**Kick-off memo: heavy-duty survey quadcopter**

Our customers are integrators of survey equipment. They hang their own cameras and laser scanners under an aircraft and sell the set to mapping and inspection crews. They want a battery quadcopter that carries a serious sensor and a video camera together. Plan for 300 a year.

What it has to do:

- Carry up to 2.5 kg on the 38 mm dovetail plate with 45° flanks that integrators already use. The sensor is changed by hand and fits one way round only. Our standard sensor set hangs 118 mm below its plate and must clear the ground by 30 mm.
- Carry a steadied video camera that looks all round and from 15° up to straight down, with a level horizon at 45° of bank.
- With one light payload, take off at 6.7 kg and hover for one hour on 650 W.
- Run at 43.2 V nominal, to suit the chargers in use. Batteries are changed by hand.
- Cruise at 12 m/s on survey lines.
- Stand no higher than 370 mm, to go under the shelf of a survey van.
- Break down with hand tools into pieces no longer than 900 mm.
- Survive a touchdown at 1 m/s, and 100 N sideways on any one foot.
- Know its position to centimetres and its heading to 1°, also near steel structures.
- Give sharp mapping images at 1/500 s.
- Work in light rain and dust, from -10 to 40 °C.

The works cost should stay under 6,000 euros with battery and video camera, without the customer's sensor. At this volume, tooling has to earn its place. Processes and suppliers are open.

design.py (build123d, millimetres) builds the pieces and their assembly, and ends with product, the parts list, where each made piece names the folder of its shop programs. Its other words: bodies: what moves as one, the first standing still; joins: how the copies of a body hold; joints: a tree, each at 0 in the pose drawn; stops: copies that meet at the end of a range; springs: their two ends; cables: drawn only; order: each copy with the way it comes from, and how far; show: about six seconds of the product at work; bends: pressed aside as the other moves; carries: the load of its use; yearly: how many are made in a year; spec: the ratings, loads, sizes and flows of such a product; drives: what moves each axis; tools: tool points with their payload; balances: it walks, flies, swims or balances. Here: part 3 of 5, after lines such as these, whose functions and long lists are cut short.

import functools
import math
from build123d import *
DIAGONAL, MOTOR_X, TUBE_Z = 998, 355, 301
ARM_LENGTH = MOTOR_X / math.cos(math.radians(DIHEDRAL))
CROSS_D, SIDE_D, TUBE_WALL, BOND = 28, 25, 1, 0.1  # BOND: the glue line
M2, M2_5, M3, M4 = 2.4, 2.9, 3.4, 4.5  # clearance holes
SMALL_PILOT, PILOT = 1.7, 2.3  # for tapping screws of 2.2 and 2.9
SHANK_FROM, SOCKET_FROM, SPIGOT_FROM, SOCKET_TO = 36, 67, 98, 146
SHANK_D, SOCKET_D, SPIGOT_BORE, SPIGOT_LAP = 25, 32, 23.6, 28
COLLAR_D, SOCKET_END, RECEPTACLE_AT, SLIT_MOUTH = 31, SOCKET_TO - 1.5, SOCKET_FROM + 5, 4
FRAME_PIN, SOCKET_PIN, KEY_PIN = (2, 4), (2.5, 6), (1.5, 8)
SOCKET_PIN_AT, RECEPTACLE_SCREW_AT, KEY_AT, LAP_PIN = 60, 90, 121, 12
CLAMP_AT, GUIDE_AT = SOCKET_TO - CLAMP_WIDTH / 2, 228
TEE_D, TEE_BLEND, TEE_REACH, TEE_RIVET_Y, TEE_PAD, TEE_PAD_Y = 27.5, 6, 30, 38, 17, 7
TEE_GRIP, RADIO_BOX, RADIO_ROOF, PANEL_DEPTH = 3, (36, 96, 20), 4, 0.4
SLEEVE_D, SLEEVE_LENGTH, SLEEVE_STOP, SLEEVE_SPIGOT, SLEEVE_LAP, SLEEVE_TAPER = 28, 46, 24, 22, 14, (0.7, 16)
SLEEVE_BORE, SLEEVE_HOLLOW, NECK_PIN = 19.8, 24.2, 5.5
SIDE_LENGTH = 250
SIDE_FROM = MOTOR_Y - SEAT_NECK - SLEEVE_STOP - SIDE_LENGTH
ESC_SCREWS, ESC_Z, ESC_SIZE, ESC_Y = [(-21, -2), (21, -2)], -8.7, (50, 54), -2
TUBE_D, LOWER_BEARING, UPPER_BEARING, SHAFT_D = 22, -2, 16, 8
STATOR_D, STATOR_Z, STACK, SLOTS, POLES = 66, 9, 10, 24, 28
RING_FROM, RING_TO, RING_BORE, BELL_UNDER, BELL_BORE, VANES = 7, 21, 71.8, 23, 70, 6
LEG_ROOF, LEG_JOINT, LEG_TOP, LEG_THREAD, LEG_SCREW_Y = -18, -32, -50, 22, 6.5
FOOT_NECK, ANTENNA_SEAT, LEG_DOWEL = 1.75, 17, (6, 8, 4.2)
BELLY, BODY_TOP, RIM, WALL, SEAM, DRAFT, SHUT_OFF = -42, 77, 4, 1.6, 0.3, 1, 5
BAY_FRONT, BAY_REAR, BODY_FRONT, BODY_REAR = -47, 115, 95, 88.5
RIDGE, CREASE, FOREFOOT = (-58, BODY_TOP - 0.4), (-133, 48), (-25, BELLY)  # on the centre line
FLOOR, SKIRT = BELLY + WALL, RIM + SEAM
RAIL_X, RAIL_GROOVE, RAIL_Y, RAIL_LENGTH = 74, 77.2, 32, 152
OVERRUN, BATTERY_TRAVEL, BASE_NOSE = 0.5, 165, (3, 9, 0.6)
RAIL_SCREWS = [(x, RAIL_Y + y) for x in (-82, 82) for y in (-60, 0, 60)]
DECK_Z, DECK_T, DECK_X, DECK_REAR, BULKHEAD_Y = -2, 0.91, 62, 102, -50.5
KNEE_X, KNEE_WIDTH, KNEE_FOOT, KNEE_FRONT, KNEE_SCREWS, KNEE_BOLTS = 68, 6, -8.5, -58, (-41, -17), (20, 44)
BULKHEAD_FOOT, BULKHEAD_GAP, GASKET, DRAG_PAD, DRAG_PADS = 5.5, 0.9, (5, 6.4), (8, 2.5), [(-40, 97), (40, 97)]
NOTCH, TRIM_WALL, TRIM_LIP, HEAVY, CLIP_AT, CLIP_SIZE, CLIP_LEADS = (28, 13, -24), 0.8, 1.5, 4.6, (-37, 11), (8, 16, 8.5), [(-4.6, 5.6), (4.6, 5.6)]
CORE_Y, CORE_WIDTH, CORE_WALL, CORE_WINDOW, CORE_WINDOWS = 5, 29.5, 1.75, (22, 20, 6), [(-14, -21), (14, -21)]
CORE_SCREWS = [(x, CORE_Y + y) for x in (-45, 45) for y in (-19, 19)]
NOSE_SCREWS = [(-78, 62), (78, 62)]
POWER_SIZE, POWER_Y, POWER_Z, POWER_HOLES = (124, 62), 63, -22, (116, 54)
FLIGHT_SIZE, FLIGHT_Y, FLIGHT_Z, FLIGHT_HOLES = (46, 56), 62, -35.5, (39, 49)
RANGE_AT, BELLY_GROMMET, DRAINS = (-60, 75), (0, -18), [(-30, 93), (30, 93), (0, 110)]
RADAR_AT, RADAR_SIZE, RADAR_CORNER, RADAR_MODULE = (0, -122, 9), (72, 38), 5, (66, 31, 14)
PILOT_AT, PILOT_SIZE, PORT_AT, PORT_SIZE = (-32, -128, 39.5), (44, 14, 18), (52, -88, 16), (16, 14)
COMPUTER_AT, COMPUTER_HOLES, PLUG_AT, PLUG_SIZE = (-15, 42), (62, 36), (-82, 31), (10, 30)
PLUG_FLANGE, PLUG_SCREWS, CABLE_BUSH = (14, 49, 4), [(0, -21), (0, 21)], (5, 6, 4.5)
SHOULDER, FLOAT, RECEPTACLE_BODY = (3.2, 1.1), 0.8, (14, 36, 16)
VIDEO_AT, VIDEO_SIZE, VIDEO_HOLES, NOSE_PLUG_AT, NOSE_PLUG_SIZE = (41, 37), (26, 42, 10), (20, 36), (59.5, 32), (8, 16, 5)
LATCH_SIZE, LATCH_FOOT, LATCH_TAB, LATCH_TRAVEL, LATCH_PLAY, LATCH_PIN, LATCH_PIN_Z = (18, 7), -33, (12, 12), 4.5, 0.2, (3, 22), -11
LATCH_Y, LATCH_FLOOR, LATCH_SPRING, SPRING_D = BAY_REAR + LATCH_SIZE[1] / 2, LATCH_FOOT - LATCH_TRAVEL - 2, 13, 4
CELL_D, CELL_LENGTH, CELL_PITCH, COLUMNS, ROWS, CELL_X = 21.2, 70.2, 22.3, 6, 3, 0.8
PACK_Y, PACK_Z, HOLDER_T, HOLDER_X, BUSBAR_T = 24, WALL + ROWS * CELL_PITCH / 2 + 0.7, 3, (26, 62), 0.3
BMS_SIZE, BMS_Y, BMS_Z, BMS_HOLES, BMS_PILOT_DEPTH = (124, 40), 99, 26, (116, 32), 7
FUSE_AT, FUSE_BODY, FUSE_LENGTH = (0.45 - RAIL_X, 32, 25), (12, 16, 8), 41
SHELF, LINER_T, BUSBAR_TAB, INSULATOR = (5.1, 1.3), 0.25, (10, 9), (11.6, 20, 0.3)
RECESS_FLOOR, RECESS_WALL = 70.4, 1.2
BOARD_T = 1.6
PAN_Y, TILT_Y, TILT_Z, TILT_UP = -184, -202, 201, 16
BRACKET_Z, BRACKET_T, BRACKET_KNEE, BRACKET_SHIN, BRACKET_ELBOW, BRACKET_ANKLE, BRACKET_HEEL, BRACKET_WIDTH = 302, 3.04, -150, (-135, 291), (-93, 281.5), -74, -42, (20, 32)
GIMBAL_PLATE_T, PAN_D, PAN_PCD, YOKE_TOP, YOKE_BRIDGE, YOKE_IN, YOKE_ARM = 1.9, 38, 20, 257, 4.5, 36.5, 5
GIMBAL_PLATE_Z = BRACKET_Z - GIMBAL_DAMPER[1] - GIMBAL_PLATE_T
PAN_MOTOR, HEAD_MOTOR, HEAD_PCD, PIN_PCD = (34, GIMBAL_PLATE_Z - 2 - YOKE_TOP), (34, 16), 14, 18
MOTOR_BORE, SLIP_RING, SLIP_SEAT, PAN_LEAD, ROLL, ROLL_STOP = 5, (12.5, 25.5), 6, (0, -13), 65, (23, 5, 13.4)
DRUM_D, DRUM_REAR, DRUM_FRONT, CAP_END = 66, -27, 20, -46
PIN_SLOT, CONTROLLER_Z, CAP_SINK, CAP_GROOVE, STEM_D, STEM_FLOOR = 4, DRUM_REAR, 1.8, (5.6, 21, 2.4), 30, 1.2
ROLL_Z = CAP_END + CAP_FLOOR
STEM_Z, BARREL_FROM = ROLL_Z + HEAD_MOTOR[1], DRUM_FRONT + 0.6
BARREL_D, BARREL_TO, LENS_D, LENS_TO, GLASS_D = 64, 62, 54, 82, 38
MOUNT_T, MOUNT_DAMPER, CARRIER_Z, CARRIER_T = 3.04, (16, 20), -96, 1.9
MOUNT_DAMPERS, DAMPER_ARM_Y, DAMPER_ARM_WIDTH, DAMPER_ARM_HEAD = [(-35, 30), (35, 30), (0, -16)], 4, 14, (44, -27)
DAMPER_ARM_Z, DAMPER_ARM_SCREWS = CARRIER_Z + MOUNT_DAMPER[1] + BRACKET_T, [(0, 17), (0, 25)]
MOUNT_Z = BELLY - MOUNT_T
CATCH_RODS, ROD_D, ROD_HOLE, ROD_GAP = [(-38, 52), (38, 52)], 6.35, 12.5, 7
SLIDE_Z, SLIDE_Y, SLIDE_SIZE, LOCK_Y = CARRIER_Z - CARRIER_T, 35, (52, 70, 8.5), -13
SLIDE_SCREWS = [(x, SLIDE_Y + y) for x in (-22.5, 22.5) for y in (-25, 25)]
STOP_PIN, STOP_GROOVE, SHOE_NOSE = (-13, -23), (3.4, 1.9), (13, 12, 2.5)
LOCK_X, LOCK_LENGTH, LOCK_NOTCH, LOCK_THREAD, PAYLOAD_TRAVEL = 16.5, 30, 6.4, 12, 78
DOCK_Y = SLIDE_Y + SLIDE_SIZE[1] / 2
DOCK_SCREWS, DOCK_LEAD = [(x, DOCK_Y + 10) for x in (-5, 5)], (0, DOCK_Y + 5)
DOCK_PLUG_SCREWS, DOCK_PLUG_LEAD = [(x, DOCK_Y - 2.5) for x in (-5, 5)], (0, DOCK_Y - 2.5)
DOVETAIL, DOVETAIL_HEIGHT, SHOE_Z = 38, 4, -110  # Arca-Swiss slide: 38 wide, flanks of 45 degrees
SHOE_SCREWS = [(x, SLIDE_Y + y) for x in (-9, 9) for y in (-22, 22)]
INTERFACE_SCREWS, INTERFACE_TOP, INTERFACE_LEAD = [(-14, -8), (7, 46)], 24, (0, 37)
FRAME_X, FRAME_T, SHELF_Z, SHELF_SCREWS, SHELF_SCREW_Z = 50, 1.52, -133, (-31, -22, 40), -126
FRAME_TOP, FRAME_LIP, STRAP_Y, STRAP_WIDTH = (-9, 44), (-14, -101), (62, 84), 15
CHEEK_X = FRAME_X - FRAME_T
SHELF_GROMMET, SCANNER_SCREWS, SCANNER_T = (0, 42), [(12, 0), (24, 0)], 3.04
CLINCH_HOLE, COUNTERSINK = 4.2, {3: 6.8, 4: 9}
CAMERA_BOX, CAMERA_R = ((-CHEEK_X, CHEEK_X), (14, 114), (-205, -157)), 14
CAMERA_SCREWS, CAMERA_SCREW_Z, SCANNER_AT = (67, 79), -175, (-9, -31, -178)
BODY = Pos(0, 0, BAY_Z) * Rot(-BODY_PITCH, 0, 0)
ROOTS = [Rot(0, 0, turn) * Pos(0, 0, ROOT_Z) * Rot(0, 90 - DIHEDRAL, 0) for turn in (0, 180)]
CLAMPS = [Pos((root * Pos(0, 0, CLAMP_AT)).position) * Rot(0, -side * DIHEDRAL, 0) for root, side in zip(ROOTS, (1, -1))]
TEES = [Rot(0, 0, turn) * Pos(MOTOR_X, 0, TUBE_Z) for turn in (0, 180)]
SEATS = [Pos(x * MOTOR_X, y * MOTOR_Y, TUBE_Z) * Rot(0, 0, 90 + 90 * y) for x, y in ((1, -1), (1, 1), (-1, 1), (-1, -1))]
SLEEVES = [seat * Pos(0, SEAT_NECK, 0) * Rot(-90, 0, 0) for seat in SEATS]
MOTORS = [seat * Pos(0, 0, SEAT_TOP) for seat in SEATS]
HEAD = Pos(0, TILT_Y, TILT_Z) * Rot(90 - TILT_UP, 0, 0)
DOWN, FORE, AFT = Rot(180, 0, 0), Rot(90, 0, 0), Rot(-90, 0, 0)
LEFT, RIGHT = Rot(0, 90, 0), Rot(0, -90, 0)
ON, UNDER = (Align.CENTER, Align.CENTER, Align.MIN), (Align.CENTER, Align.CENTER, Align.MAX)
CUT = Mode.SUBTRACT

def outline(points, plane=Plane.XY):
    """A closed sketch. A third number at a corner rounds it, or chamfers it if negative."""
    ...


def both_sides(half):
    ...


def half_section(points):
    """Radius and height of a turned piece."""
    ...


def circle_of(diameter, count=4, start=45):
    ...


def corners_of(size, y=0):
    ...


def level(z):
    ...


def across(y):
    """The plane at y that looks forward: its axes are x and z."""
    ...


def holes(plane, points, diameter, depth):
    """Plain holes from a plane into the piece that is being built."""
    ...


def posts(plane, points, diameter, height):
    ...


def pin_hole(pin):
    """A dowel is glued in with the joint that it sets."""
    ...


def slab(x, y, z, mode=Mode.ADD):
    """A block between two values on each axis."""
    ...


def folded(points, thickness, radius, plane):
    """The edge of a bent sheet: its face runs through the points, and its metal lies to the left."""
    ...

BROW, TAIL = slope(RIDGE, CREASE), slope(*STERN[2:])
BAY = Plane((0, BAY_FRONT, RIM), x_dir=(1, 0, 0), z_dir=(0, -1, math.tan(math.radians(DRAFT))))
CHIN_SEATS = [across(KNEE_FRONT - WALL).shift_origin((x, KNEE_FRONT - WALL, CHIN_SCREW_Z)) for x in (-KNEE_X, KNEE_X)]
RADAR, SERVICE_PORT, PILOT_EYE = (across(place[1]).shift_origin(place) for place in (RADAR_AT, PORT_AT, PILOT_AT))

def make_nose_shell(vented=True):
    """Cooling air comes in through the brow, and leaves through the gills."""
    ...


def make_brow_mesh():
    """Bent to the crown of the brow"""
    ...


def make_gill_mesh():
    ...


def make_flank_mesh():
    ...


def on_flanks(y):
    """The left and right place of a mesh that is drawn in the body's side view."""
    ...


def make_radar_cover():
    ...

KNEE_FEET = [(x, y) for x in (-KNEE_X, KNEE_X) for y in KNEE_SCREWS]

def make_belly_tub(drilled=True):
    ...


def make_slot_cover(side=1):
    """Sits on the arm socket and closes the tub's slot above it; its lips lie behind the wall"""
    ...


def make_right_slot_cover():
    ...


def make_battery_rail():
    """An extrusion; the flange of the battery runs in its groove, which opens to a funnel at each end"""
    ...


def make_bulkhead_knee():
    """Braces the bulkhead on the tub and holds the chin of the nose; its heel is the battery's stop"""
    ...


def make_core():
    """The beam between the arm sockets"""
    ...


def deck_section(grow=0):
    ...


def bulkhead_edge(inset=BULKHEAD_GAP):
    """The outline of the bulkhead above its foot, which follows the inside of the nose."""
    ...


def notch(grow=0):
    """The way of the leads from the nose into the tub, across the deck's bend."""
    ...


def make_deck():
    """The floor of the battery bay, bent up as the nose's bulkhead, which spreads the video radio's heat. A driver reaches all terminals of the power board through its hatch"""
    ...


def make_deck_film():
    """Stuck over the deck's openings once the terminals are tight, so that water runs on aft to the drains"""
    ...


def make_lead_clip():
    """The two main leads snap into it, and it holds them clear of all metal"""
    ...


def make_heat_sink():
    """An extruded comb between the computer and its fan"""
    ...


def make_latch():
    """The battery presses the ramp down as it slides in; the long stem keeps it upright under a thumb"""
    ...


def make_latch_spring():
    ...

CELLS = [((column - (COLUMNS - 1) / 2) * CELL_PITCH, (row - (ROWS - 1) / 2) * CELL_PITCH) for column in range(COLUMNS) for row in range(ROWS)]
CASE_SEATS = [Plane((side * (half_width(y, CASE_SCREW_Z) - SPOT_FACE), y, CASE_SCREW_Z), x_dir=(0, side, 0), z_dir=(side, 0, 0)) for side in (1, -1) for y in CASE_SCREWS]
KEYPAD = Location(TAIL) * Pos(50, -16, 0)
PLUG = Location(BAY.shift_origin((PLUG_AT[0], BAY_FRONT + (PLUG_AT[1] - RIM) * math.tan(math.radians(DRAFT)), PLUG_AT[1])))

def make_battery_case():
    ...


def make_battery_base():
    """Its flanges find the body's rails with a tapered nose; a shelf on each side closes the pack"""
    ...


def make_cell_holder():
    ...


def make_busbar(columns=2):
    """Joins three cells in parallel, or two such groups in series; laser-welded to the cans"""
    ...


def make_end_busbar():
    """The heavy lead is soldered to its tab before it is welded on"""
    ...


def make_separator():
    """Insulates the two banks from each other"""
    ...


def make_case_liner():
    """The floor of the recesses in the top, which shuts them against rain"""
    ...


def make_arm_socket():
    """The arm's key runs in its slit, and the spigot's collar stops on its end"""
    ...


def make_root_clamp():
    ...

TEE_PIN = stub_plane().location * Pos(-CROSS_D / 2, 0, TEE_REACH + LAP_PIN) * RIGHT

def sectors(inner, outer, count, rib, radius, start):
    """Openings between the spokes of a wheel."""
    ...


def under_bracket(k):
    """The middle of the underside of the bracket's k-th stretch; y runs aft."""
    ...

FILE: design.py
def make_damper_arm():
    """Its broad head is the top step of the mount, and shields the interface box. Thirty times as stiff as its damper; 2.5 kg at 3 g bend it with 40 N/mm2"""
    half, (head, tip), root = DAMPER_ARM_WIDTH / 2, DAMPER_ARM_HEAD, DAMPER_ARM_SCREWS[1][1] + 5
    with BuildPart() as arm:
        extrude(folded([(root, MOUNT_Z), (DAMPER_ARM_Y, MOUNT_Z), (DAMPER_ARM_Y, DAMPER_ARM_Z), (tip, DAMPER_ARM_Z)], BRACKET_T, 3.2, Plane.YZ), head / 2, both=True)
        extrude(outline(both_sides([(head / 2, tip, 6), (head / 2, DAMPER_ARM_Y - 8, 3), (half, DAMPER_ARM_Y - 7, 2), (half, root, 2)]), level(CARRIER_Z)), -CARRIER_Z, dir=(0, 0, 1), mode=Mode.INTERSECT)
        holes(level(MOUNT_Z), DAMPER_ARM_SCREWS, M3, BRACKET_T)
        holes(level(DAMPER_ARM_Z), MOUNT_DAMPERS[2:], M4, BRACKET_T)
        with BuildSketch(level(DAMPER_ARM_Z)), Locations(MOUNT_DAMPERS[2]), GridLocations(27, 0, 2, 1):
            RectangleRounded(8, 14, 3)
        extrude(amount=-BRACKET_T, mode=CUT)
    return arm.part


def make_catch_rod():
    """Passes clear through the carrier plate; the washer under it catches the payload if the dampers tear"""
    length = MOUNT_Z - SLIDE_Z + ROD_GAP
    with BuildPart() as rod:
        Cylinder(ROD_D / 2, length, align=UNDER)
        holes(level(0), [(0, 0)], 3, 8)
        holes(level(8 - length), [(0, 0)], 3, 8)
    return rod.part


def make_carrier_plate():
    with BuildPart() as plate:
        with BuildSketch():
            add(outline(both_sides([(27, MOUNT_DAMPERS[2][1] - 9, 6), (27, 19, 3), (47.5, 20.5, 9), (47.5, 61.5, 9), (27, 62.5, 3), (27, DOCK_Y, 4), (13, DOCK_Y + 2, 4), (10, DOCK_Y + 15, 4)])))
            with Locations((0, 61)):
                RectangleRounded(30, 13, 6, mode=CUT)
            with Locations((0, 20)):
                RectangleRounded(28, 36, 6, mode=CUT)
        extrude(amount=CARRIER_T)
        holes(level(CARRIER_T), MOUNT_DAMPERS, M4, CARRIER_T)
        holes(level(CARRIER_T), CATCH_RODS, ROD_HOLE, CARRIER_T)
        holes(level(CARRIER_T), SLIDE_SCREWS + INTERFACE_SCREWS, M3, CARRIER_T)
        holes(level(CARRIER_T), DOCK_SCREWS, M2_5, CARRIER_T)
        holes(level(CARRIER_T), [DOCK_LEAD], CABLE_BUSH[1] + BOND, CARRIER_T)
    return plate.part


def make_interface_box():
    """Covers the payload's interface board; its stepped nose reaches round the front damper"""
    damper = MOUNT_DAMPERS[2:]
    with BuildPart() as hollow:
        extrude(outline([(-20.5, 0), (50.5, 0), (50.5, 22.5), (17, 22.5), (13, 14.5), (-12.5, 14.5), (-12.5, 7.5), (-20.5, 7.5)], Plane.YZ), 17, both=True)
        holes(level(INTERFACE_TOP), damper, MOUNT_DAMPER[0] + 8, INTERFACE_TOP)
        slab((-12, 12), (-30, damper[0][1]), (0, INTERFACE_TOP), CUT)
    with BuildPart() as box:
        extrude(outline([(-22, 0), (52, 0), (52, INTERFACE_TOP, 3), (16, INTERFACE_TOP, 2), (12, 16, 2), (-14, 16, 2), (-14, 9, 1), (-22, 9, 2)], Plane.YZ), 18.5, both=True)
        add(hollow.part, mode=CUT)
        holes(level(INTERFACE_TOP), damper, MOUNT_DAMPER[0] + 5, INTERFACE_TOP)
        slab((-10.5, 10.5), (-30, damper[0][1]), (0, INTERFACE_TOP), CUT)
        posts(level(0), INTERFACE_SCREWS[:1], 7, 15)
        posts(level(0), INTERFACE_SCREWS[1:], 7, 23)
        holes(level(9), INTERFACE_SCREWS, PILOT, 9)
        holes(level(INTERFACE_TOP), [INTERFACE_LEAD], 7, 3)
        holes(across(50), [(0, 7)], 5, 3)
    return box.part


def make_slide_rail():
    """Arca-Swiss socket, 38 wide; the shoe comes in from the front, and the payload's weight keeps it on the stop pin, which lets it in one way round only"""
    width, length, height = SLIDE_SIZE
    top, half = DOVETAIL_HEIGHT - height, DOVETAIL / 2 + 0.1
    with BuildPart() as rail:
        with BuildSketch():
            RectangleRounded(width, length, 3)
            with Locations((0, 3.5)):
                RectangleRounded(22, length - 27, 5, mode=CUT)
        extrude(amount=-height)
        extrude(outline(both_sides([(half - DOVETAIL_HEIGHT, -height), (half, top)]), Plane.XZ), length, both=True, mode=CUT)
        holes(level(0), [(x, y - SLIDE_Y) for x, y in SLIDE_SCREWS], 3, height)
        holes(Plane.YZ.offset(width / 2), [(LOCK_Y, top - 0.5)], 4, LOCK_THREAD)
        holes(Plane.YZ.offset(width / 2), [(LOCK_Y, top - 0.5)], 3.3, width / 2 - 10)
        holes(level(0), [STOP_PIN], 2.97, height)
    return rail.part


def shoe_section():
    top, half = SLIDE_Z + DOVETAIL_HEIGHT - SLIDE_SIZE[2] - SHOE_Z, DOVETAIL / 2 - 0.5
    return both_sides([(half - DOVETAIL_HEIGHT, 0), (half - DOVETAIL_HEIGHT, top - DOVETAIL_HEIGHT - 0.5), (half, top - 0.5), (half, top)])


def make_payload_shoe():
    """Arca-Swiss plate, 38 wide, with a tapered nose. The lock screw bears on the floor of its notch, and the stop pin on the end of its groove"""
    top, end, (tip, taper, ramp), (width, depth) = shoe_section()[3][1], SLIDE_SIZE[1] / 2 - 5, SHOE_NOSE, STOP_GROOVE
    with BuildPart() as shoe:
        extrude(outline(shoe_section(), Plane.XZ), end, both=True)
        with BuildSketch():
            RectangleRounded(18, 30, 5)
            with Locations((LOCK_X + 5, LOCK_Y)):
                RectangleRounded(10, LOCK_NOTCH, 1.6)
            for side in (1, -1):
                add(outline([(side * tip, end), (side * DOVETAIL / 2, end - taper), (side * DOVETAIL / 2, end)][::side]))
        extrude(amount=top, mode=CUT)
        extrude(outline([(end, top - ramp), (end, top), (end - ramp, top)], Plane.YZ), DOVETAIL, both=True, mode=CUT)
        with BuildSketch(level(top)):
            with Locations((STOP_PIN[0], end)):
                SlotOverall(2 * (end - STOP_PIN[1] + 1.5), width, rotation=90)
        extrude(amount=-depth, mode=CUT)
        holes(level(top), [(x, y - SLIDE_Y) for x, y in SHOE_SCREWS], 3, top)
    return shoe.part


def make_payload_frame():
    """Two fingers draw the payload off by the lip at its front; the camera hangs from a broad strap on each side"""
    under, cheek, (front, rear), (lip, crest), (strap, end), low = SHOE_Z - FRAME_T, CHEEK_X, FRAME_TOP, FRAME_LIP, STRAP_Y, CAMERA_SCREW_Z - 6
    waist = SHELF_SCREW_Z + 6
    with BuildPart() as frame:
        extrude(folded([(-cheek, low - 2), (-cheek, under), (cheek, under), (cheek, low - 2)], FRAME_T, 1.6, Plane.XZ), 90, both=True)
        with BuildSketch(Plane.YZ):
            add(outline([(front, SHOE_Z + 1), (front, waist, 2), (-37, waist, 3), (-37, SHELF_Z, 3), (20, SHELF_Z - 2, 8), (strap, SHELF_Z - 4, 5), (strap, low, 5), (end, low, 5), (end, waist + 5, 7),
                         (strap, waist + 5, 4), (strap - 5, waist - 3, 3), (rear, waist - 3, 3), (rear, SHOE_Z + 1)]))
            with Locations(*[(y, SHELF_SCREW_Z) for y in SHELF_SCREWS], *[(y, CAMERA_SCREW_Z) for y in CAMERA_SCREWS]):
                Circle(M3 / 2, mode=CUT)
        extrude(amount=FRAME_X, both=True, mode=Mode.INTERSECT)
        extrude(outline(both_sides([(cheek - 5, rear), (14, rear + 6, 5), (12, DOCK_Y + 2, 4)]), level(SHOE_Z)), FRAME_T, dir=(0, 0, -1))
        extrude(folded([(lip, crest), (lip, under), (front, under)], FRAME_T, 1.6, Plane.YZ), cheek - 9, both=True)
        holes(level(SHOE_Z), SHOE_SCREWS, M3, FRAME_T)
        with BuildSketch(level(SHOE_Z)):
            with Locations((0, SLIDE_Y)):
                RectangleRounded(18, 30, 5)
        extrude(amount=-FRAME_T, mode=CUT)
        with BuildSketch(across(lip)), Locations((0, crest - 3.2)):
            SlotOverall(18, 2.8)
        extrude(amount=-FRAME_T, mode=CUT)
        holes(level(SHOE_Z), DOCK_PLUG_SCREWS, M2, FRAME_T)
        holes(level(SHOE_Z), [DOCK_PLUG_LEAD], M4, FRAME_T)
    return frame.part


def make_payload_shelf():
    half, front, rear = CHEEK_X, -40, 50
    with BuildPart() as shelf:
        sides = folded([(-half, SHELF_SCREW_Z + 6), (-half, SHELF_Z), (half, SHELF_Z), (half, SHELF_SCREW_Z + 6)], FRAME_T, 1.6, across(front + 5))
        extrude(sides, rear - front - 5, dir=(0, 1, 0))
        extrude(folded([(front, SHELF_Z + 10), (front, SHELF_Z), (front + 6, SHELF_Z)], FRAME_T, 1.6, Plane.YZ), half - 5, both=True)
        holes(Plane.YZ.offset(half), [(y, SHELF_SCREW_Z) for y in SHELF_SCREWS], CLINCH_HOLE, 2 * half)
        with BuildSketch(level(SHELF_Z)):
            with GridLocations(40, 0, 2, 1):
                RectangleRounded(30, 52, 5)
        extrude(amount=FRAME_T, mode=CUT)
        holes(level(SHELF_Z + FRAME_T), [SHELF_GROMMET], 10, FRAME_T)
    return shelf.part

def make_scanner_bracket():
    """One strap from the left cheek, under which the scanner looks all round"""
    (x, y, z), half, top = SCANNER_AT, STRAP_WIDTH / 2, SHELF_SCREW_Z + 5
    with BuildPart() as bracket:
        extrude(folded([(x + SCANNER_SCREWS[0][0] - 5, z), (FRAME_X + SCANNER_T, z), (FRAME_X + SCANNER_T, top)], SCANNER_T, 3.2, across(y)), 30, both=True)
        extrude(outline([(y - half, z - 1), (y + half, z - 1), (y + half, SHELF_Z - 4, 3), (SHELF_SCREWS[1] + 4, SHELF_Z, 3), (SHELF_SCREWS[1] + 4, top, 3), (y - half, top, 3)], Plane.YZ), 60, both=True, mode=Mode.INTERSECT)
        holes(Plane.YZ.offset(FRAME_X + SCANNER_T), [(y, SHELF_SCREW_Z) for y in SHELF_SCREWS[:2]], M3, SCANNER_T)
        holes(level(z + SCANNER_T), [(x + along, y) for along, _ in SCANNER_SCREWS], M3, SCANNER_T)
    return bracket.part


# ---------------------------------------------------------------- boards (bare)


# Where the heavy leads end: x, y and square millimetres. From 4 up they lie flat, with ring lugs on M4 screw terminals; the thinner ones are soldered in
POWER_LEADS = {"battery plus": (-7.5, -24, 6), "battery minus": (-21, -24, 6), "left plus": (24, -24, 4), "left minus": (36.5, -24, 4), "right plus": (12.5, -24, 4), "right minus": (-33, -24, 4)}
BMS_LEADS = {"cells plus": (-48, -7, 6), "pack plus": (-48, 7, 6), "cells minus": (51, -5, 6), "pack minus": (-6, -8, 6)}
ESC_LEADS = {"plus": (-3.5, 23.8, 1.5), "minus": (9.5, 23.8, 1.5), "A": (-16.3, 13, 1.5), "B": (-2.8, 13, 1.5), "C": (10.7, 13, 1.5)}
LEAD_HOLES = {1.5: 2.2, 4: 4.3, 6: 4.3}
# Where the light leads are plugged in
POWER_SOCKETS = {"payload": (-24, 3.5), "gimbal": (12.8, 17), "computer": (14, 4.3), "video radio": (26, 4.3), "flight board": (49.5, 15)}
FLIGHT_SOCKETS = {"power board": (-5, 24.2), "range sensor": (9, 24.2), "receiver": (19.2, 12), "radio": (19.2, 0), "computer": (19.2, -12), "service port": (-19.2, 15.4), "gimbal": (-19.2, 6),
                  "payload": (-19.2, -4.3), "battery": (-19.2, -15.2), "right arm": (-6, -24.2), "left arm": (6, -24.2)}
BMS_SOCKETS = {"cell taps": (-30, 16), "thermistors": (-13, 16), "report": (19, 16), "keypad": (47, 16)}
ESC_SOCKETS = {"CAN": (12, -21.2), "thermistor": (-21.8, 8)}


def board(size, mounts, leads=None, corner=3):
    with BuildPart() as part:
        with BuildSketch():
            RectangleRounded(*size, corner)
        extrude(amount=BOARD_T)
        holes(level(BOARD_T), mounts, 2.7, BOARD_T)
        for x, y, section in (leads or {}).values():
            holes(level(BOARD_T), [(x, y)], LEAD_HOLES[section], BOARD_T)
    return part.part


def make_power_board():
    return board(POWER_SIZE, corners_of(POWER_HOLES), POWER_LEADS)


def make_flight_board():
    return board(FLIGHT_SIZE, corners_of(FLIGHT_HOLES))


def make_battery_board():
    return board(BMS_SIZE, corners_of(BMS_HOLES), BMS_LEADS)


def make_motor_board():
    return board(ESC_SIZE, [(x, y - ESC_Y) for x, y in ESC_SCREWS], ESC_LEADS, 12)


# ---------------------------------------------------------------- bought parts

HEADS = {"ISO4762": {2: (3.8, 2), 2.5: (4.5, 2.5), 3: (5.5, 3), 4: (7, 4)}, "ISO7380": {2.5: (4.7, 1.4), 3: (5.7, 1.65), 4: (7.6, 2.2), 5: (9.5, 2.75)}, "TAPPING": {2.2: (4.2, 1.8), 2.9: (5.5, 2.4)}}


@functools.cache
def make_screw(name):
    standard, size = name.split()
    d, length = map(float, size.lstrip("M").split("x"))
    head, height = HEADS[standard][d]
    with BuildPart() as screw:
        revolve(half_section([(0, -length), (d / 2, -length, -d / 8), (d / 2, 0), (head / 2, 0), (head / 2, height, -0.2 if standard == "ISO4762" else 0.7 * height), (0, height)]), Axis.Z)
        with BuildSketch(level(height)):
            RegularPolygon(0.36 * d, 6)
        extrude(amount=-0.55 * height, mode=CUT)
    return screw.part


def make_countersunk_screw(d, length):
    head = COUNTERSINK[d] / 2 - 0.02
    with BuildPart() as screw:
        revolve(half_section([(0, -length), (d / 2, -length, -d / 8), (d / 2, d / 2 - head), (head, 0), (0, 0)]), Axis.Z)
        with BuildSketch():
            RegularPolygon(0.36 * d, 6)
        extrude(amount=-1.5, mode=CUT)
    return screw.part


def make_shoulder_screw():
    shoulder, length = SHOULDER[0] / 2, SHOULDER[1]
    with BuildPart() as screw:
        revolve(half_section([(0, -length - 4), (1.25, -length - 4, -0.3), (1.25, -length), (shoulder, -length), (shoulder, 0), (3.75, 0), (3.75, 1.2, -0.4), (0, 1.2)]), Axis.Z)
        with BuildSketch(level(1.2)):
            RegularPolygon(0.9, 6)
        extrude(amount=-1.2, mode=CUT)
    return screw.part


def make_rivet():
    with BuildPart() as rivet:
        revolve(half_section([(0, -TEE_GRIP - 1.8), (2.6, -TEE_GRIP - 1.8, 1.7), (2.6, -TEE_GRIP), (1.5, -TEE_GRIP), (1.5, 0), (2.6, 0), (2.6, 1.8, 1.7), (0, 1.8)]), Axis.Z)
    return rivet.part


def make_clinch_nut():
    with BuildPart() as nut:
        revolve(half_section([(1.5, -0.9), (CLINCH_HOLE / 2, -0.9), (CLINCH_HOLE / 2, 0), (3.15, 0), (3.15, 1.5), (1.5, 1.5)]), Axis.Z)
    return nut.part


def make_ring(bore, outside, height, z=0):
    with BuildPart() as ring:
        revolve(half_section([(bore / 2, z), (outside / 2, z), (outside / 2, z + height), (bore / 2, z + height)]), Axis.Z)
    return ring.part


def make_o_ring(bore, cord):
    with BuildPart() as ring:
        Torus((bore + cord) / 2, cord / 2)
    return ring.part


def make_case(width, length, height, corner=1):
    """A bought module in a plain case."""
    with BuildPart() as case:
        with BuildSketch():
            RectangleRounded(width, length, corner)
        extrude(amount=height)
    return case.part


def make_cross_tube():
    """Supplied cut and drilled, as is the side tube"""
    length = ARM_LENGTH - TEE_REACH - SOCKET_TO
    with BuildPart() as tube:
        add(make_ring(CROSS_D - 2 * TUBE_WALL, CROSS_D, length))
        holes(across(-CROSS_D / 2), [(0, GUIDE_AT - SOCKET_TO)], M2, 3)
        holes(Plane.YZ.offset(CROSS_D / 2), [(0, LAP_PIN), (0, length - LAP_PIN)], pin_hole(FRAME_PIN), 3)
    return tube.part


def make_side_tube():
    with BuildPart() as tube:
        add(make_ring(SIDE_D - 2 * TUBE_WALL, SIDE_D, SIDE_LENGTH))
        holes(across(-SIDE_D / 2), [(0, TEE_RIVET_Y - SIDE_FROM)], 3.1, 3)
        holes(Plane.YZ.offset(SIDE_D / 2), [(0, SIDE_LENGTH - LAP_PIN)], pin_hole(FRAME_PIN), SIDE_D)
    return tube.part


def make_dowel(d, length):
    with BuildPart() as dowel:
        Cylinder(d / 2, length, align=ON)
        chamfer(dowel.edges().filter_by(GeomType.CIRCLE), d / 10)
    return dowel.part


def make_hollow_dowel(d, length, bore):
    with BuildPart() as dowel:
        add(make_dowel(d, length))
        holes(level(length), [(0, 0)], bore, length)
    return dowel.part


def make_drag_pad():
    with BuildPart() as pad:
        revolve(half_section([(0, 0), (DRAG_PAD[0] / 2, 0), (DRAG_PAD[0] / 2 - 1.5, DRAG_PAD[1], 3), (0, DRAG_PAD[1])]), Axis.Z)
    return pad.part


def make_cell():
    with BuildPart() as cell:
        revolve(half_section([(0, 0), (CELL_D / 2, 0, -0.6), (CELL_D / 2, CELL_LENGTH - 0.5, -0.6), (5.5, CELL_LENGTH - 0.5), (5.5, CELL_LENGTH), (0, CELL_LENGTH)]), Axis.Z)
    return cell.part


def make_stator():
    with BuildPart() as stator:
        with BuildSketch(level(STATOR_Z)):
            Circle(STATOR_D / 2)
            Circle(STATOR_D / 2 - 1.2, mode=CUT)
            with PolarLocations(STATOR_D / 2, SLOTS, 180 / SLOTS):
                Rectangle(4, 2, mode=CUT)
            with PolarLocations(26.5, SLOTS):
                Rectangle(12, 2.8)
            Circle(22)
            Circle(TUBE_D / 2 + 0.02, mode=CUT)
            with PolarLocations(16.2, 6):
                Circle(3.2, mode=CUT)
        extrude(amount=STACK)
    return stator.part


def make_winding():
    with BuildPart() as coil:
        with BuildSketch(Plane.YZ.offset(22.6)):
            with Locations((0, STATOR_Z + STACK / 2)):
                RectangleRounded(5.4, STACK + 5, 2)
                Rectangle(2.8, STACK, mode=CUT)
        extrude(amount=8.6)
    with BuildPart() as winding:
        with PolarLocations(0, SLOTS):
            add(coil.part)
        add(make_ring(43, 47, 1.6, STATOR_Z - 3.4))
    return winding.part


def make_magnets():
    with BuildPart() as magnets:
        with BuildSketch(level(STATOR_Z)):
            Circle(RING_BORE / 2 - 0.03)
            Circle(STATOR_D / 2 + 0.5, mode=CUT)
            with PolarLocations(STATOR_D / 2, POLES):
                Rectangle(4.8, 1.4, mode=CUT)
        extrude(amount=STACK)
    return magnets.part


def make_gimbal_stator(size, bolts, thread, seat=0):
    """Base with encoder and bearings, from z = 0 up. `seat` is the depth of a recess for a slip ring."""
    diameter, height = size
    with BuildPart() as stator:
        revolve(half_section([(3.5, 0), (diameter / 2, 0, -0.4), (diameter / 2, 5), (diameter / 2 - 2.5, 5), (diameter / 2 - 2.5, height - 4.8), (3.5, height - 4.8)]), Axis.Z)
        holes(level(4.5), circle_of(bolts), thread, 4.5)
        if seat:
            holes(level(seat), [(0, 0)], SLIP_RING[0] + 0.3, seat)
    return stator.part


def make_gimbal_rotor(size, bolts, thread, seat=0):
    (diameter, height), bore = size, MOTOR_BORE / 2
    with BuildPart() as rotor:
        revolve(half_section([(bore, seat + 1), (3.47, seat + 1), (3.47, height - 4.75), (diameter / 2 - 2.3, height - 4.75), (diameter / 2 - 2.3, 5.2), (diameter / 2, 5.2), (diameter / 2, height, -0.4), (bore, height)]), Axis.Z)
        holes(level(height), circle_of(bolts), thread, 4.2)
    return rotor.part


def make_damper(size, thread):
    """A silicone mount with a tapped insert at each end."""
    radius, height = size[0] / 2, size[1]
    with BuildPart() as damper:
        revolve(half_section([(0, 0), (radius - 1.5, 0), (radius - 1.5, 1.5), (radius, 0.3 * height, 2), (radius, 0.7 * height, 2), (radius - 1.5, height - 1.5), (radius - 1.5, height), (0, height)]), Axis.Z)
        holes(level(0.42 * height), [(0, 0)], thread, 0.42 * height)
        holes(level(height), [(0, 0)], thread, 0.42 * height)
    return damper.part


def make_arm_plug():
    """Its flat lies down in the left arm and up in the right one, so that neither goes into the other's socket"""
    shell = SPIGOT_BORE / 2 - 0.05
    with BuildPart() as plug:
        revolve(half_section([(0, SPIGOT_FROM - 8), (8, SPIGOT_FROM - 8, -0.8), (8, SPIGOT_FROM - 1), (12.5, SPIGOT_FROM - 1), (12.5, SPIGOT_FROM), (shell, SPIGOT_FROM), (shell, KEY_AT + 3), (0, KEY_AT + 3)]), Axis.Z)
        slab((6.5, 9), (-5, 5), (SPIGOT_FROM - 8, SPIGOT_FROM - 1), CUT)
        for side in (LEFT, RIGHT):
            holes(Plane(Pos(0, 0, KEY_AT) * side).offset(COLLAR_D / 2), [(0, 0)], pin_hole(KEY_PIN), KEY_PIN[1])
    return plug.part


def make_arm_receptacle():
    """A slip fit in the socket, where a screw from below holds and clocks it"""
    shell, mouth = CROSS_D / 2 - 0.05, SPIGOT_FROM - 1.3
    with BuildPart() as receptacle:
        revolve(half_section([(0, RECEPTACLE_AT), (shell, RECEPTACLE_AT), (shell, mouth), (8.1, mouth, -0.8), (8.1, SPIGOT_FROM - 8.5), (0, SPIGOT_FROM - 8.5)]), Axis.Z)
        slab((6.6, 9), (-5, 5), (SPIGOT_FROM - 9, mouth))
        for side in (LEFT, RIGHT):
            holes(Plane(Pos(0, 0, RECEPTACLE_SCREW_AT) * side).offset(CROSS_D / 2), [(0, 0)], 3, 4.8)
    return receptacle.part


def make_link_antenna():
    plug = (ANTENNA_SEAT - BOND) / 2
    with BuildPart() as antenna:
        revolve(half_section([(0, LEG_JOINT + 8.5), (1.2, LEG_JOINT + 8.5), (1.2, LEG_JOINT + 6), (plug, LEG_JOINT + 6), (plug, LEG_JOINT - 2), (3.5, LEG_JOINT - 2), (3.5, LEG_JOINT - 150, -1), (0, LEG_JOINT - 150)]), Axis.Z)
    return antenna.part


def make_computer():
    with BuildPart() as computer:
        add(make_case(70, 44, 7, 2))
        holes(level(5), corners_of(COMPUTER_HOLES), 2.5, 5)
    return computer.part


def make_video_radio():
    """Its metal base is screwed to the bulkhead with thermal paste, in the fan's air: about 0.25 W/K, or 20 K at full power"""
    with BuildPart() as radio:
        add(make_case(*VIDEO_SIZE))
        holes(level(5), corners_of(VIDEO_HOLES), 2.5, 5)
    return radio.part


def make_fan():
    with BuildPart() as fan:
        add(make_case(30, 30, 7, 2))
        extrude(sectors(7, 14, 7, 2, 1, 0), 7, mode=CUT)
    return fan.part


def make_battery_receptacle():
    """Floats 0.8 each way on two shoulder screws, twice the play of the rails, and its chamfer finds the plug"""
    with BuildPart() as receptacle:
        add([make_case(*PLUG_FLANGE[:2], 6), make_case(*RECEPTACLE_BODY)])
        with BuildSketch():
            Rectangle(PLUG_SIZE[0] + 0.6, PLUG_SIZE[1] + 0.6)
        extrude(amount=6.3 + OVERRUN, mode=CUT)
        chamfer(receptacle.faces().sort_by(Axis.Z)[0].inner_wires()[0].edges(), 1.2)
        holes(level(6), PLUG_SCREWS, 2.5, 6)
    return receptacle.part


def make_battery_plug():
    """It is wired standing in the base, beside the cells; the case is screwed to the top of its flange last"""
    with BuildPart() as plug:
        add(Pos(0, 0, -WALL - PLUG_FLANGE[2]) * make_case(*PLUG_FLANGE))
        add(Pos(0, 0, -WALL) * make_case(*PLUG_SIZE, WALL + 10.9, 0.5))
        holes(level(-WALL), PLUG_SCREWS, 2.5, PLUG_FLANGE[2])
    return plug.part


def make_fuse():
    width, _, height = FUSE_BODY
    with BuildPart() as fuse:
        add(make_case(*FUSE_BODY))
        add(Pos(0, 0, height / 2 - 0.4) * make_case(width - 2, FUSE_LENGTH, 0.8, 2))
    return fuse.part


def make_payload_receptacle():
    """Hangs under the carrier plate, behind the slide; its contacts close on both faces of the plug's tongue"""
    with BuildPart() as receptacle:
        slab((-9, 9), (DOCK_Y + 0.5, DOCK_Y + 14), (SHOE_Z + 0.6, SLIDE_Z))
        slab((-6.3, 6.3), (DOCK_Y, DOCK_Y + 6.5), (SHOE_Z + 1.9, SHOE_Z + 6.1), CUT)
        chamfer(receptacle.faces().sort_by(Axis.Y)[0].inner_wires()[0].edges(), 0.6)
        holes(level(SLIDE_Z), DOCK_SCREWS, 2.5, 4)
    return receptacle.part


def make_payload_plug():
    with BuildPart() as plug:
        slab((-8, 8), (DOCK_Y - 5, DOCK_Y), (SHOE_Z, SHOE_Z + 6.5))
        slab((-6, 6), (DOCK_Y, DOCK_Y + 6), (SHOE_Z + 2, SHOE_Z + 6))
        posts(level(SHOE_Z - 3), [DOCK_PLUG_LEAD], 4, 3)
        holes(level(SHOE_Z + 4.5), DOCK_PLUG_SCREWS, 2, 4.5)
    return plug.part


def make_pilot_camera():
    width, height, depth = PILOT_SIZE
    with BuildPart() as camera:
        add(Pos(0, 0, -depth) * make_case(width, height, depth, 1.5))
        add(make_case(width + 3, height + 3, 3, 2))
        holes(level(3), [(-12, 0), (6, 0)], 10, 1.5)
        posts(level(1.5), [(-12, 0), (6, 0)], 6, 1)
    return camera.part


def make_service_port():
    with BuildPart() as port:
        add(make_case(*PORT_SIZE, 1.5, 2))
        add(Pos(0, 0, -6.5) * make_case(10.4, 4.8, 6.5, 2))
        with BuildSketch(level(1.5)):
            SlotOverall(8.4, 2.6)  # USB type C
        extrude(amount=-6.6, mode=CUT)
    return port.part


def make_video_camera():
    with BuildPart() as camera:
        revolve(half_section([(0, STEM_Z + 5), (STEM_D / 2 - 1.1, STEM_Z + 5, -1), (STEM_D / 2 - 1.1, BARREL_TO), (LENS_D / 2 - 1.05, BARREL_TO), (LENS_D / 2 - 1.05, 70), (15, 70), (15, LENS_TO - 3), (7, LENS_TO - 3), (5, LENS_TO - 5), (0, LENS_TO - 4)]), Axis.Z)
    return camera.part


def make_mapping_camera():
    _, (front, rear), (bottom, top) = CAMERA_BOX
    with BuildPart() as camera:
        extrude(outline([(front, bottom, CAMERA_R + 1), (rear, bottom, CAMERA_R + 6), (rear, top - 2, CAMERA_R + 10), (70, top, 150), (front, top - 5, CAMERA_R + 4)], Plane.YZ), CHEEK_X, both=True)
        fillet([edge for face in camera.faces().filter_by(Axis.X) for edge in face.edges()], CAMERA_R)
        extrude(outline([(-22, -196, 4), (22, -196, 4), (22, -163, 4), (-22, -163, 4)], across(front - 3)), 20, dir=(0, 1, 0))
        posts(level(-228), [(0, 62)], 58, 25)
        holes(level(-225), [(0, 62)], 46, 3)
        for x in (CHEEK_X, 6 - CHEEK_X):
            holes(Plane.YZ.offset(x), [(y, CAMERA_SCREW_Z) for y in CAMERA_SCREWS], 3, 6)
    return camera.part


def make_scanner():
    with BuildPart() as scanner:
        revolve(half_section([(0, 0), (33, 0, 8), (33, -14), (31, -14), (31, -36, 10), (0, -36)]), Axis.Z)
        holes(level(0), SCANNER_SCREWS, 3, 6)
    return scanner.part


def make_thumb_screw():
    with BuildPart() as screw:
        revolve(half_section([(0, -LOCK_LENGTH), (2, -LOCK_LENGTH, -0.4), (2, 0), (4, 0), (4, 5), (5.8, 5), (5.8, 8.5, -0.5), (0, 8.5)]), Axis.Z)
    return screw.part


def make_grommet():
    with BuildPart() as grommet:
        revolve(half_section([(3.8, -1.2), (6.5, -1.2), (6.5, 0), (5, 0), (5, WALL), (6.5, WALL), (6.5, WALL + 1.2), (3.8, WALL + 1.2)]), Axis.Z)
    return grommet.part


def make_window_trim():
    with BuildPart() as trim:
        for grow, start, end, mode in ((TRIM_LIP, -TRIM_WALL, 0, Mode.ADD), (0, 0, CORE_WALL, Mode.ADD), (TRIM_LIP, CORE_WALL, CORE_WALL + TRIM_WALL, Mode.ADD), (-TRIM_WALL, -TRIM_WALL, CORE_WALL + TRIM_WALL, CUT)):
            with BuildSketch(level(start)):
                RectangleRounded(CORE_WINDOW[0] + 2 * grow, CORE_WINDOW[1] + 2 * grow, CORE_WINDOW[2] + grow)
            extrude(amount=end - start, mode=mode)
    return trim.part


def make_notch_trim():
    with BuildPart() as sheet:
        extrude(deck_section(), DECK_X, both=True)
        add(notch(), mode=CUT)
    with BuildPart() as trim:
        extrude(deck_section(TRIM_WALL), DECK_X, both=True)
        add(notch(TRIM_LIP), mode=Mode.INTERSECT)
        add([sheet.part, notch(-TRIM_WALL)], mode=CUT)
    return trim.part


def make_bay_gasket():
    """Lies along the inside of the nose, under its seam with the battery, and leads rain down the flanks."""
    width, thickness = GASKET
    with BuildPart() as gasket:
        with BuildSketch(across(BULKHEAD_Y)):
            add(bulkhead_edge(0.2))
            add(bulkhead_edge(0.2 + width), mode=CUT)
        extrude(amount=-thickness)
        split(bisect_by=BAY.offset(0.05 - WALL), keep=Keep.TOP)
    return gasket.part


MOTOR_LEADS = dict(zip("ACB", circle_of(3.7, 3, 210)))
SENSOR_LEAD = (0, -3.3)


def make_motor_grommet():
    """Bedded in sealant; it closes round the three motor leads and the thermistor's"""
    with BuildPart() as grommet:
        add(make_grommet())
        posts(level(-1.2), [(0, 0)], 8, WALL + 2.4)
        holes(level(WALL + 1.2), MOTOR_LEADS.values(), 2.6, WALL + 2.4)
        holes(level(WALL + 1.2), [SENSOR_LEAD], 1, WALL + 2.4)
    return grommet.part


# ---------------------------------------------------------------- assembly

# Every machine screw that stays shut is set with medium thread locker
SCREWS = {
    "Deck screw": "ISO7380 M3x6", "Bay screw": "TAPPING 2.9x9.5", "Nose screw": "TAPPING 2.9x9.5", "Belly screw": "ISO7380 M3x12", "Bulkhead screw": "ISO7380 M2.5x5", "Board screw": "TAPPING 2.2x6.5",
    "Case screw": "TAPPING 2.2x6.5", "Pack board screw": "TAPPING 2.2x6.5", "Clamp screw": "ISO4762 M4x25", "Safety screw": "ISO7380 M4x10", "Guide screw": "TAPPING 2.2x6.5",
    "Radio box screw": "TAPPING 2.9x9.5", "Radio lid screw": "TAPPING 2.2x6.5", "Cover screw": "ISO7380 M2.5x10", "Motor screw": "ISO4762 M3x6", "Shaft screw": "ISO7380 M5x8",
    "Hub screw": "ISO7380 M3x20", "Pivot screw": "ISO7380 M4x14", "Leg screw": "ISO4762 M3x8", "Bracket screw": "ISO7380 M3x6", "Damper screw": "ISO7380 M3x6", "Pan screw": "ISO7380 M2.5x8",
    "Yoke screw": "ISO7380 M2.5x8", "Tilt screw": "ISO4762 M2x6", "Pin screw": "ISO4762 M2x6", "Drum screw": "ISO4762 M2x5", "Roll screw": "ISO4762 M2x6", "Barrel screw": "ISO4762 M2x5", "Cap screw": "ISO7380 M2.5x5",
    "Post screw": "ISO7380 M4x40", "Rail screw": "ISO7380 M3x8", "Interface screw": "TAPPING 2.9x9.5", "Payload screw": "ISO7380 M3x6", "Shelf screw": "ISO7380 M3x5",
    "Hanger screw": "ISO7380 M3x8", "Dock screw": "ISO7380 M2.5x5", "Plug screw": "ISO4762 M2x5", "Knee screw": "TAPPING 2.9x13", "Chin screw": "ISO7380 M2.5x6",
    "Pack plug screw": "ISO7380 M2.5x5", "Catch screw": "ISO7380 M3x8", "Receptacle screw": "ISO7380 M3x6", "Clip screw": "TAPPING 2.2x6.5", "Front damper screw": "ISO7380 M4x8",
    "Damper arm screw": "ISO7380 M3x6", "Gimbal plate screw": "ISO7380 M3x5",
}


def at(places, points, z=0):
    """Each point, at height z, in each place."""
    return [place * Pos(x, y, z) for place in (places if isinstance(places, list) else [places]) for x, y in points]


def each(places, move):
    return [place * move for place in places]


def copies(part, places):
    return [place * part for place in places]


def dowels(size, places):
    """Each is pushed in from its place, like a screw."""
    return copies(make_dowel(*size), each(places, DOWN))


def screws(name, places):
    return copies(make_screw(SCREWS[name]), places)


BANKS = [BODY * Pos(0, PACK_Y, PACK_Z) * Rot(0, 0, turn) * Location(Plane.YZ) for turn in (0, 180)]
COLUMN = [(k - (COLUMNS - 1) / 2) * CELL_PITCH for k in range(COLUMNS)]
CELL_PLACES = [bank * Pos(x, y, CELL_X) * (Pos(0, 0, CELL_LENGTH) * DOWN if k // ROWS % 2 else Location()) for bank in BANKS for k, (x, y) in enumerate(CELLS)]
INNER_BARS = at(BANKS, [(-2 * CELL_PITCH, 0), (0, 0), (2 * CELL_PITCH, 0)], CELL_X - BUSBAR_T)
OUTER_BARS = at(BANKS, [(-CELL_PITCH, 0), (CELL_PITCH, 0)], CELL_X + CELL_LENGTH)
END_BARS = at(BANKS, [(COLUMN[0], 0), (COLUMN[-1], 0)], CELL_X + CELL_LENGTH)
THERMISTORS = [BANKS[bank] * Pos(x, y, CELL_X + CELL_LENGTH + BUSBAR_T) for bank, x, y in ((1, COLUMN[0], CELL_PITCH / 2), (0, CELL_PITCH, 0), (1, CELL_PITCH, 0))]
BMS = BODY * Pos(0, BMS_Y, BMS_Z) * AFT
BULKHEAD = BODY * Pos(0, BULKHEAD_Y - DECK_T, 0) * FORE
POWER, FLIGHT = BODY * Pos(0, POWER_Y, POWER_Z), BODY * Pos(0, FLIGHT_Y, FLIGHT_Z)
SIDE_TUBES = [Pos(seat.position.X, 0, TUBE_Z) * Rot(0, 0, math.copysign(90, seat.position.X)) * (LEFT if seat.position.X * seat.position.Y > 0 else RIGHT) * Pos(0, 0, SIDE_FROM) for seat in SEATS]
RADIO = TEES[0] * Pos(0, 0, -TEE_PAD)
PAN = Pos(0, PAN_Y, GIMBAL_PLATE_Z)
YOKE = Pos(0, TILT_Y, TILT_Z)
IDLE = YOKE * Pos(-YOKE_IN - YOKE_ARM, 0, 0) * Location(Plane((0, 0, 0), x_dir=(0, -1, 0), z_dir=(-1, 0, 0)))
OUTBOARD = Location(Plane.YZ)
PAN_UNIT, ROLL_UNIT = PAN * Pos(0, 0, -2) * DOWN, HEAD * Pos(0, 0, ROLL_Z)
TILT_STATOR, TILT_ROTOR = (place * OUTBOARD * Pos(0, 0, YOKE_IN - HEAD_MOTOR[1]) for place in (HEAD, YOKE))
IDLE_BEARING = HEAD * OUTBOARD * Pos(0, 0, -DRUM_D / 2)
LOCK = BODY * Pos(LOCK_X + LOCK_LENGTH, SLIDE_Y + LOCK_Y, SLIDE_Z + DOVETAIL_HEIGHT - SLIDE_SIZE[2] - 0.5) * LEFT
SHELF_NUTS = [BODY * Pos(side * (CHEEK_X - FRAME_T), y, SHELF_SCREW_Z) * Rot(0, -90 * side, 0) for side in (1, -1) for y in SHELF_SCREWS]
BUSHES = [RADIO, Pos(0, PAN_Y, YOKE_TOP - YOKE_BRIDGE), BODY * Pos(*DOCK_LEAD, SLIDE_Z), PAN * Pos(*PAN_LEAD, -2)]
GROMMETS = [BODY * Pos(*BELLY_GROMMET, BELLY), BODY * Pos(*SHELF_GROMMET, SHELF_Z)]
HANDS = [root * Rot(0, 0, turn) for root, turn in zip(ROOTS, (0, 180))]
FRAME_PINS = [*each(ROOTS, Pos(CROSS_D / 2, 0, SOCKET_TO + LAP_PIN) * LEFT), *each(TEES, TEE_PIN),
              *each(SLEEVES, Pos(0, SLEEVE_D / 2, -NECK_PIN) * AFT), *each(SLEEVES, Pos(0, SLEEVE_D / 2, SLEEVE_STOP + LAP_PIN) * AFT)]
CONNECTOR, CONNECTOR_SIZE = under_bracket(3).location * Pos(0, 0, -BRACKET_T) * Rot(0, 180, 0), (14, 18, 5)
PAYLOAD_CONNECTOR = BODY * Pos(*INTERFACE_LEAD, CARRIER_Z + INTERFACE_TOP)
BEARINGS = [motor * Pos(0, 0, z) for motor in MOTORS for z in (LOWER_BEARING, UPPER_BEARING)]

if __name__ == "__main__":
    assembly = Compound(children=[
        BODY * make_belly_tub(),  # Belly tub-1
        BODY * make_nose_shell(),  # Nose shell-1
        BODY * BROW.offset(-WALL).location * make_brow_mesh(),  # Brow mesh-1
        *copies(make_gill_mesh(), [BODY * place for place in on_flanks(CREASE[0])]),  # Gill mesh
        *screws("Chin screw", [BODY * seat.location for seat in CHIN_SEATS]),  # Chin screw
        BODY * make_radar_cover(),  # Radar cover-1
        BODY * make_core(),  # Core-1
        BODY * make_deck(),  # Deck-1
        *screws("Deck screw", at(BODY, CORE_SCREWS, DECK_Z)),  # Deck screw
        *copies(make_bulkhead_knee(), at(BODY, [(-KNEE_X, 0), (KNEE_X, 0)])),  # Bulkhead knee
        *screws("Knee screw", at(BODY, KNEE_FEET, DECK_Z - DECK_T)),  # Knee screw
        BODY * make_bay_gasket(),  # Bay gasket-1
        BODY * Pos(0, 0, DECK_Z) * make_deck_film(),  # Deck film-1
        BODY * make_notch_trim(),  # Notch trim-1
        *copies(make_window_trim(), [BODY * Pos(x, y, z) * FORE for y in (CORE_Y - CORE_WIDTH / 2 + CORE_WALL, CORE_Y + CORE_WIDTH / 2) for x, z in CORE_WINDOWS]),  # Window trim
        BULKHEAD * Pos(*CLIP_AT) * make_lead_clip(),  # Lead clip-1
        *screws("Clip screw", each(at(BULKHEAD, [CLIP_AT], -DECK_T), DOWN)),  # Clip screw
        BULKHEAD * Pos(*NOSE_PLUG_AT) * make_case(*NOSE_PLUG_SIZE),  # Nose connector-1
        *copies(make_drag_pad(), at(BODY, DRAG_PADS, DECK_Z)),  # Drag pad
        *copies(make_battery_rail(), [BODY * Pos(0, RAIL_Y, 0) * Rot(0, 0, turn) for turn in (0, 180)]),  # Battery rail
        *screws("Bay screw", at(BODY, RAIL_SCREWS)),  # Bay screw
        *screws("Nose screw", each(at(BULKHEAD, NOSE_SCREWS, -DECK_T), DOWN)),  # Nose screw
        POWER * make_power_board(),  # Power board-1
        FLIGHT * make_flight_board(),  # Flight board-1
        *screws("Board screw", at(FLIGHT, corners_of(FLIGHT_HOLES), BOARD_T) + at(POWER, corners_of(POWER_HOLES), BOARD_T)),  # Board screw

        BODY * Pos(42, 63, FLOOR) * make_case(30, 42, 9),  # Satellite receiver-1
        BULKHEAD * Pos(*VIDEO_AT) * make_video_radio(),  # Video radio-1
        BODY * Pos(*RANGE_AT, FLOOR) * make_case(14, 22, 8),  # Range sensor-1
        *copies(make_grommet(), GROMMETS),  # Grommet
        BULKHEAD * Pos(*COMPUTER_AT) * make_computer(),  # Vision computer-1
        BULKHEAD * Pos(*COMPUTER_AT, 7) * FORE * make_heat_sink(),  # Heat sink-1
        BULKHEAD * Pos(*COMPUTER_AT, 18) * make_fan(),  # Fan-1
        BULKHEAD * Pos(*PLUG_AT) * make_battery_receptacle(),  # Battery receptacle-1
        *copies(make_shoulder_screw(), each(at(BULKHEAD * Pos(*PLUG_AT), PLUG_SCREWS, -SHOULDER[1]), DOWN)),  # Shoulder screw
        *screws("Bulkhead screw", each(at(BULKHEAD * Pos(*COMPUTER_AT), corners_of(COMPUTER_HOLES), -DECK_T) + at(BULKHEAD * Pos(*VIDEO_AT), corners_of(VIDEO_HOLES), -DECK_T)
                                       + at(BULKHEAD, [(x, z) for x in (-KNEE_X, KNEE_X) for z in KNEE_BOLTS], -DECK_T), DOWN)),  # Bulkhead screw
        BODY * RADAR.offset(-WALL - RADAR_MODULE[2]).location * make_case(*RADAR_MODULE, 3),  # Radar-1
        BODY * PILOT_EYE.location * make_pilot_camera(),  # Pilot camera-1
        BODY * SERVICE_PORT.location * make_service_port(),  # Service port-1
        BODY * Pos(0, LATCH_Y, 0) * make_latch(),  # Latch-1
        BODY * Pos(0, LATCH_Y, LATCH_FLOOR) * make_latch_spring(),  # Latch spring-1
        BODY * Pos(LATCH_PIN[1] / 2, LATCH_Y, LATCH_PIN_Z) * RIGHT * make_dowel(*LATCH_PIN),  # Latch pin-1
        BODY * make_battery_base(),  # Battery base-1
        BODY * make_battery_case(),  # Battery case-1
        BODY * Pos(0, 0, RECESS_FLOOR - LINER_T) * make_case_liner(),  # Case liner-1
        *copies(make_flank_mesh(), [BODY * place for place in on_flanks(BAY_REAR)]),  # Flank mesh
        *screws("Case screw", [BODY * seat.location for seat in CASE_SEATS]),  # Case screw
        *copies(make_cell(), CELL_PLACES),  # Cell
        *copies(make_ring(*INSULATOR, CELL_LENGTH - 0.5), CELL_PLACES),  # Cell insulator
        *copies(make_cell_holder(), [bank * Pos(0, 0, x) for bank in BANKS for x in HOLDER_X]),  # Cell holder
        *copies(make_busbar(), INNER_BARS + OUTER_BARS),  # Busbar
        *copies(make_end_busbar(), END_BARS),  # End busbar
        BANKS[0] * Pos(0, 0, BUSBAR_T - CELL_X) * make_separator(),  # Separator-1
        *copies(make_case(6, 3, 1.5), THERMISTORS),  # Thermistor
        BODY * Pos(FUSE_AT) * RIGHT * make_fuse(),  # Fuse-1
        BMS * make_battery_board(),  # Battery board-1
        *screws("Pack board screw", at(BMS, corners_of(BMS_HOLES), BOARD_T)),  # Pack board screw
        BODY * PLUG * make_battery_plug(),  # Battery plug-1
        *screws("Pack plug screw", at(BODY * PLUG, PLUG_SCREWS[1:])),  # Pack plug screw
        BODY * KEYPAD * make_case(44, 14, 0.8, 3),  # Battery keypad-1
        *copies(make_arm_socket(), ROOTS),  # Arm socket
        *dowels(SOCKET_PIN, each(ROOTS, Pos(-SOCKET_D / 2 - 0.5, 0, SOCKET_PIN_AT) * RIGHT)),  # Socket pin
        *dowels(FRAME_PIN, FRAME_PINS),  # Frame pin
        *copies(make_arm_receptacle(), HANDS),  # Arm receptacle
        *screws("Receptacle screw", each(ROOTS, Pos(SOCKET_D / 2, 0, RECEPTACLE_SCREW_AT) * LEFT)),  # Receptacle screw
        BODY * make_slot_cover(),  # Slot cover-1
        BODY * make_right_slot_cover(),  # Right slot cover-1
        *copies(make_root_clamp(), CLAMPS),  # Root clamp
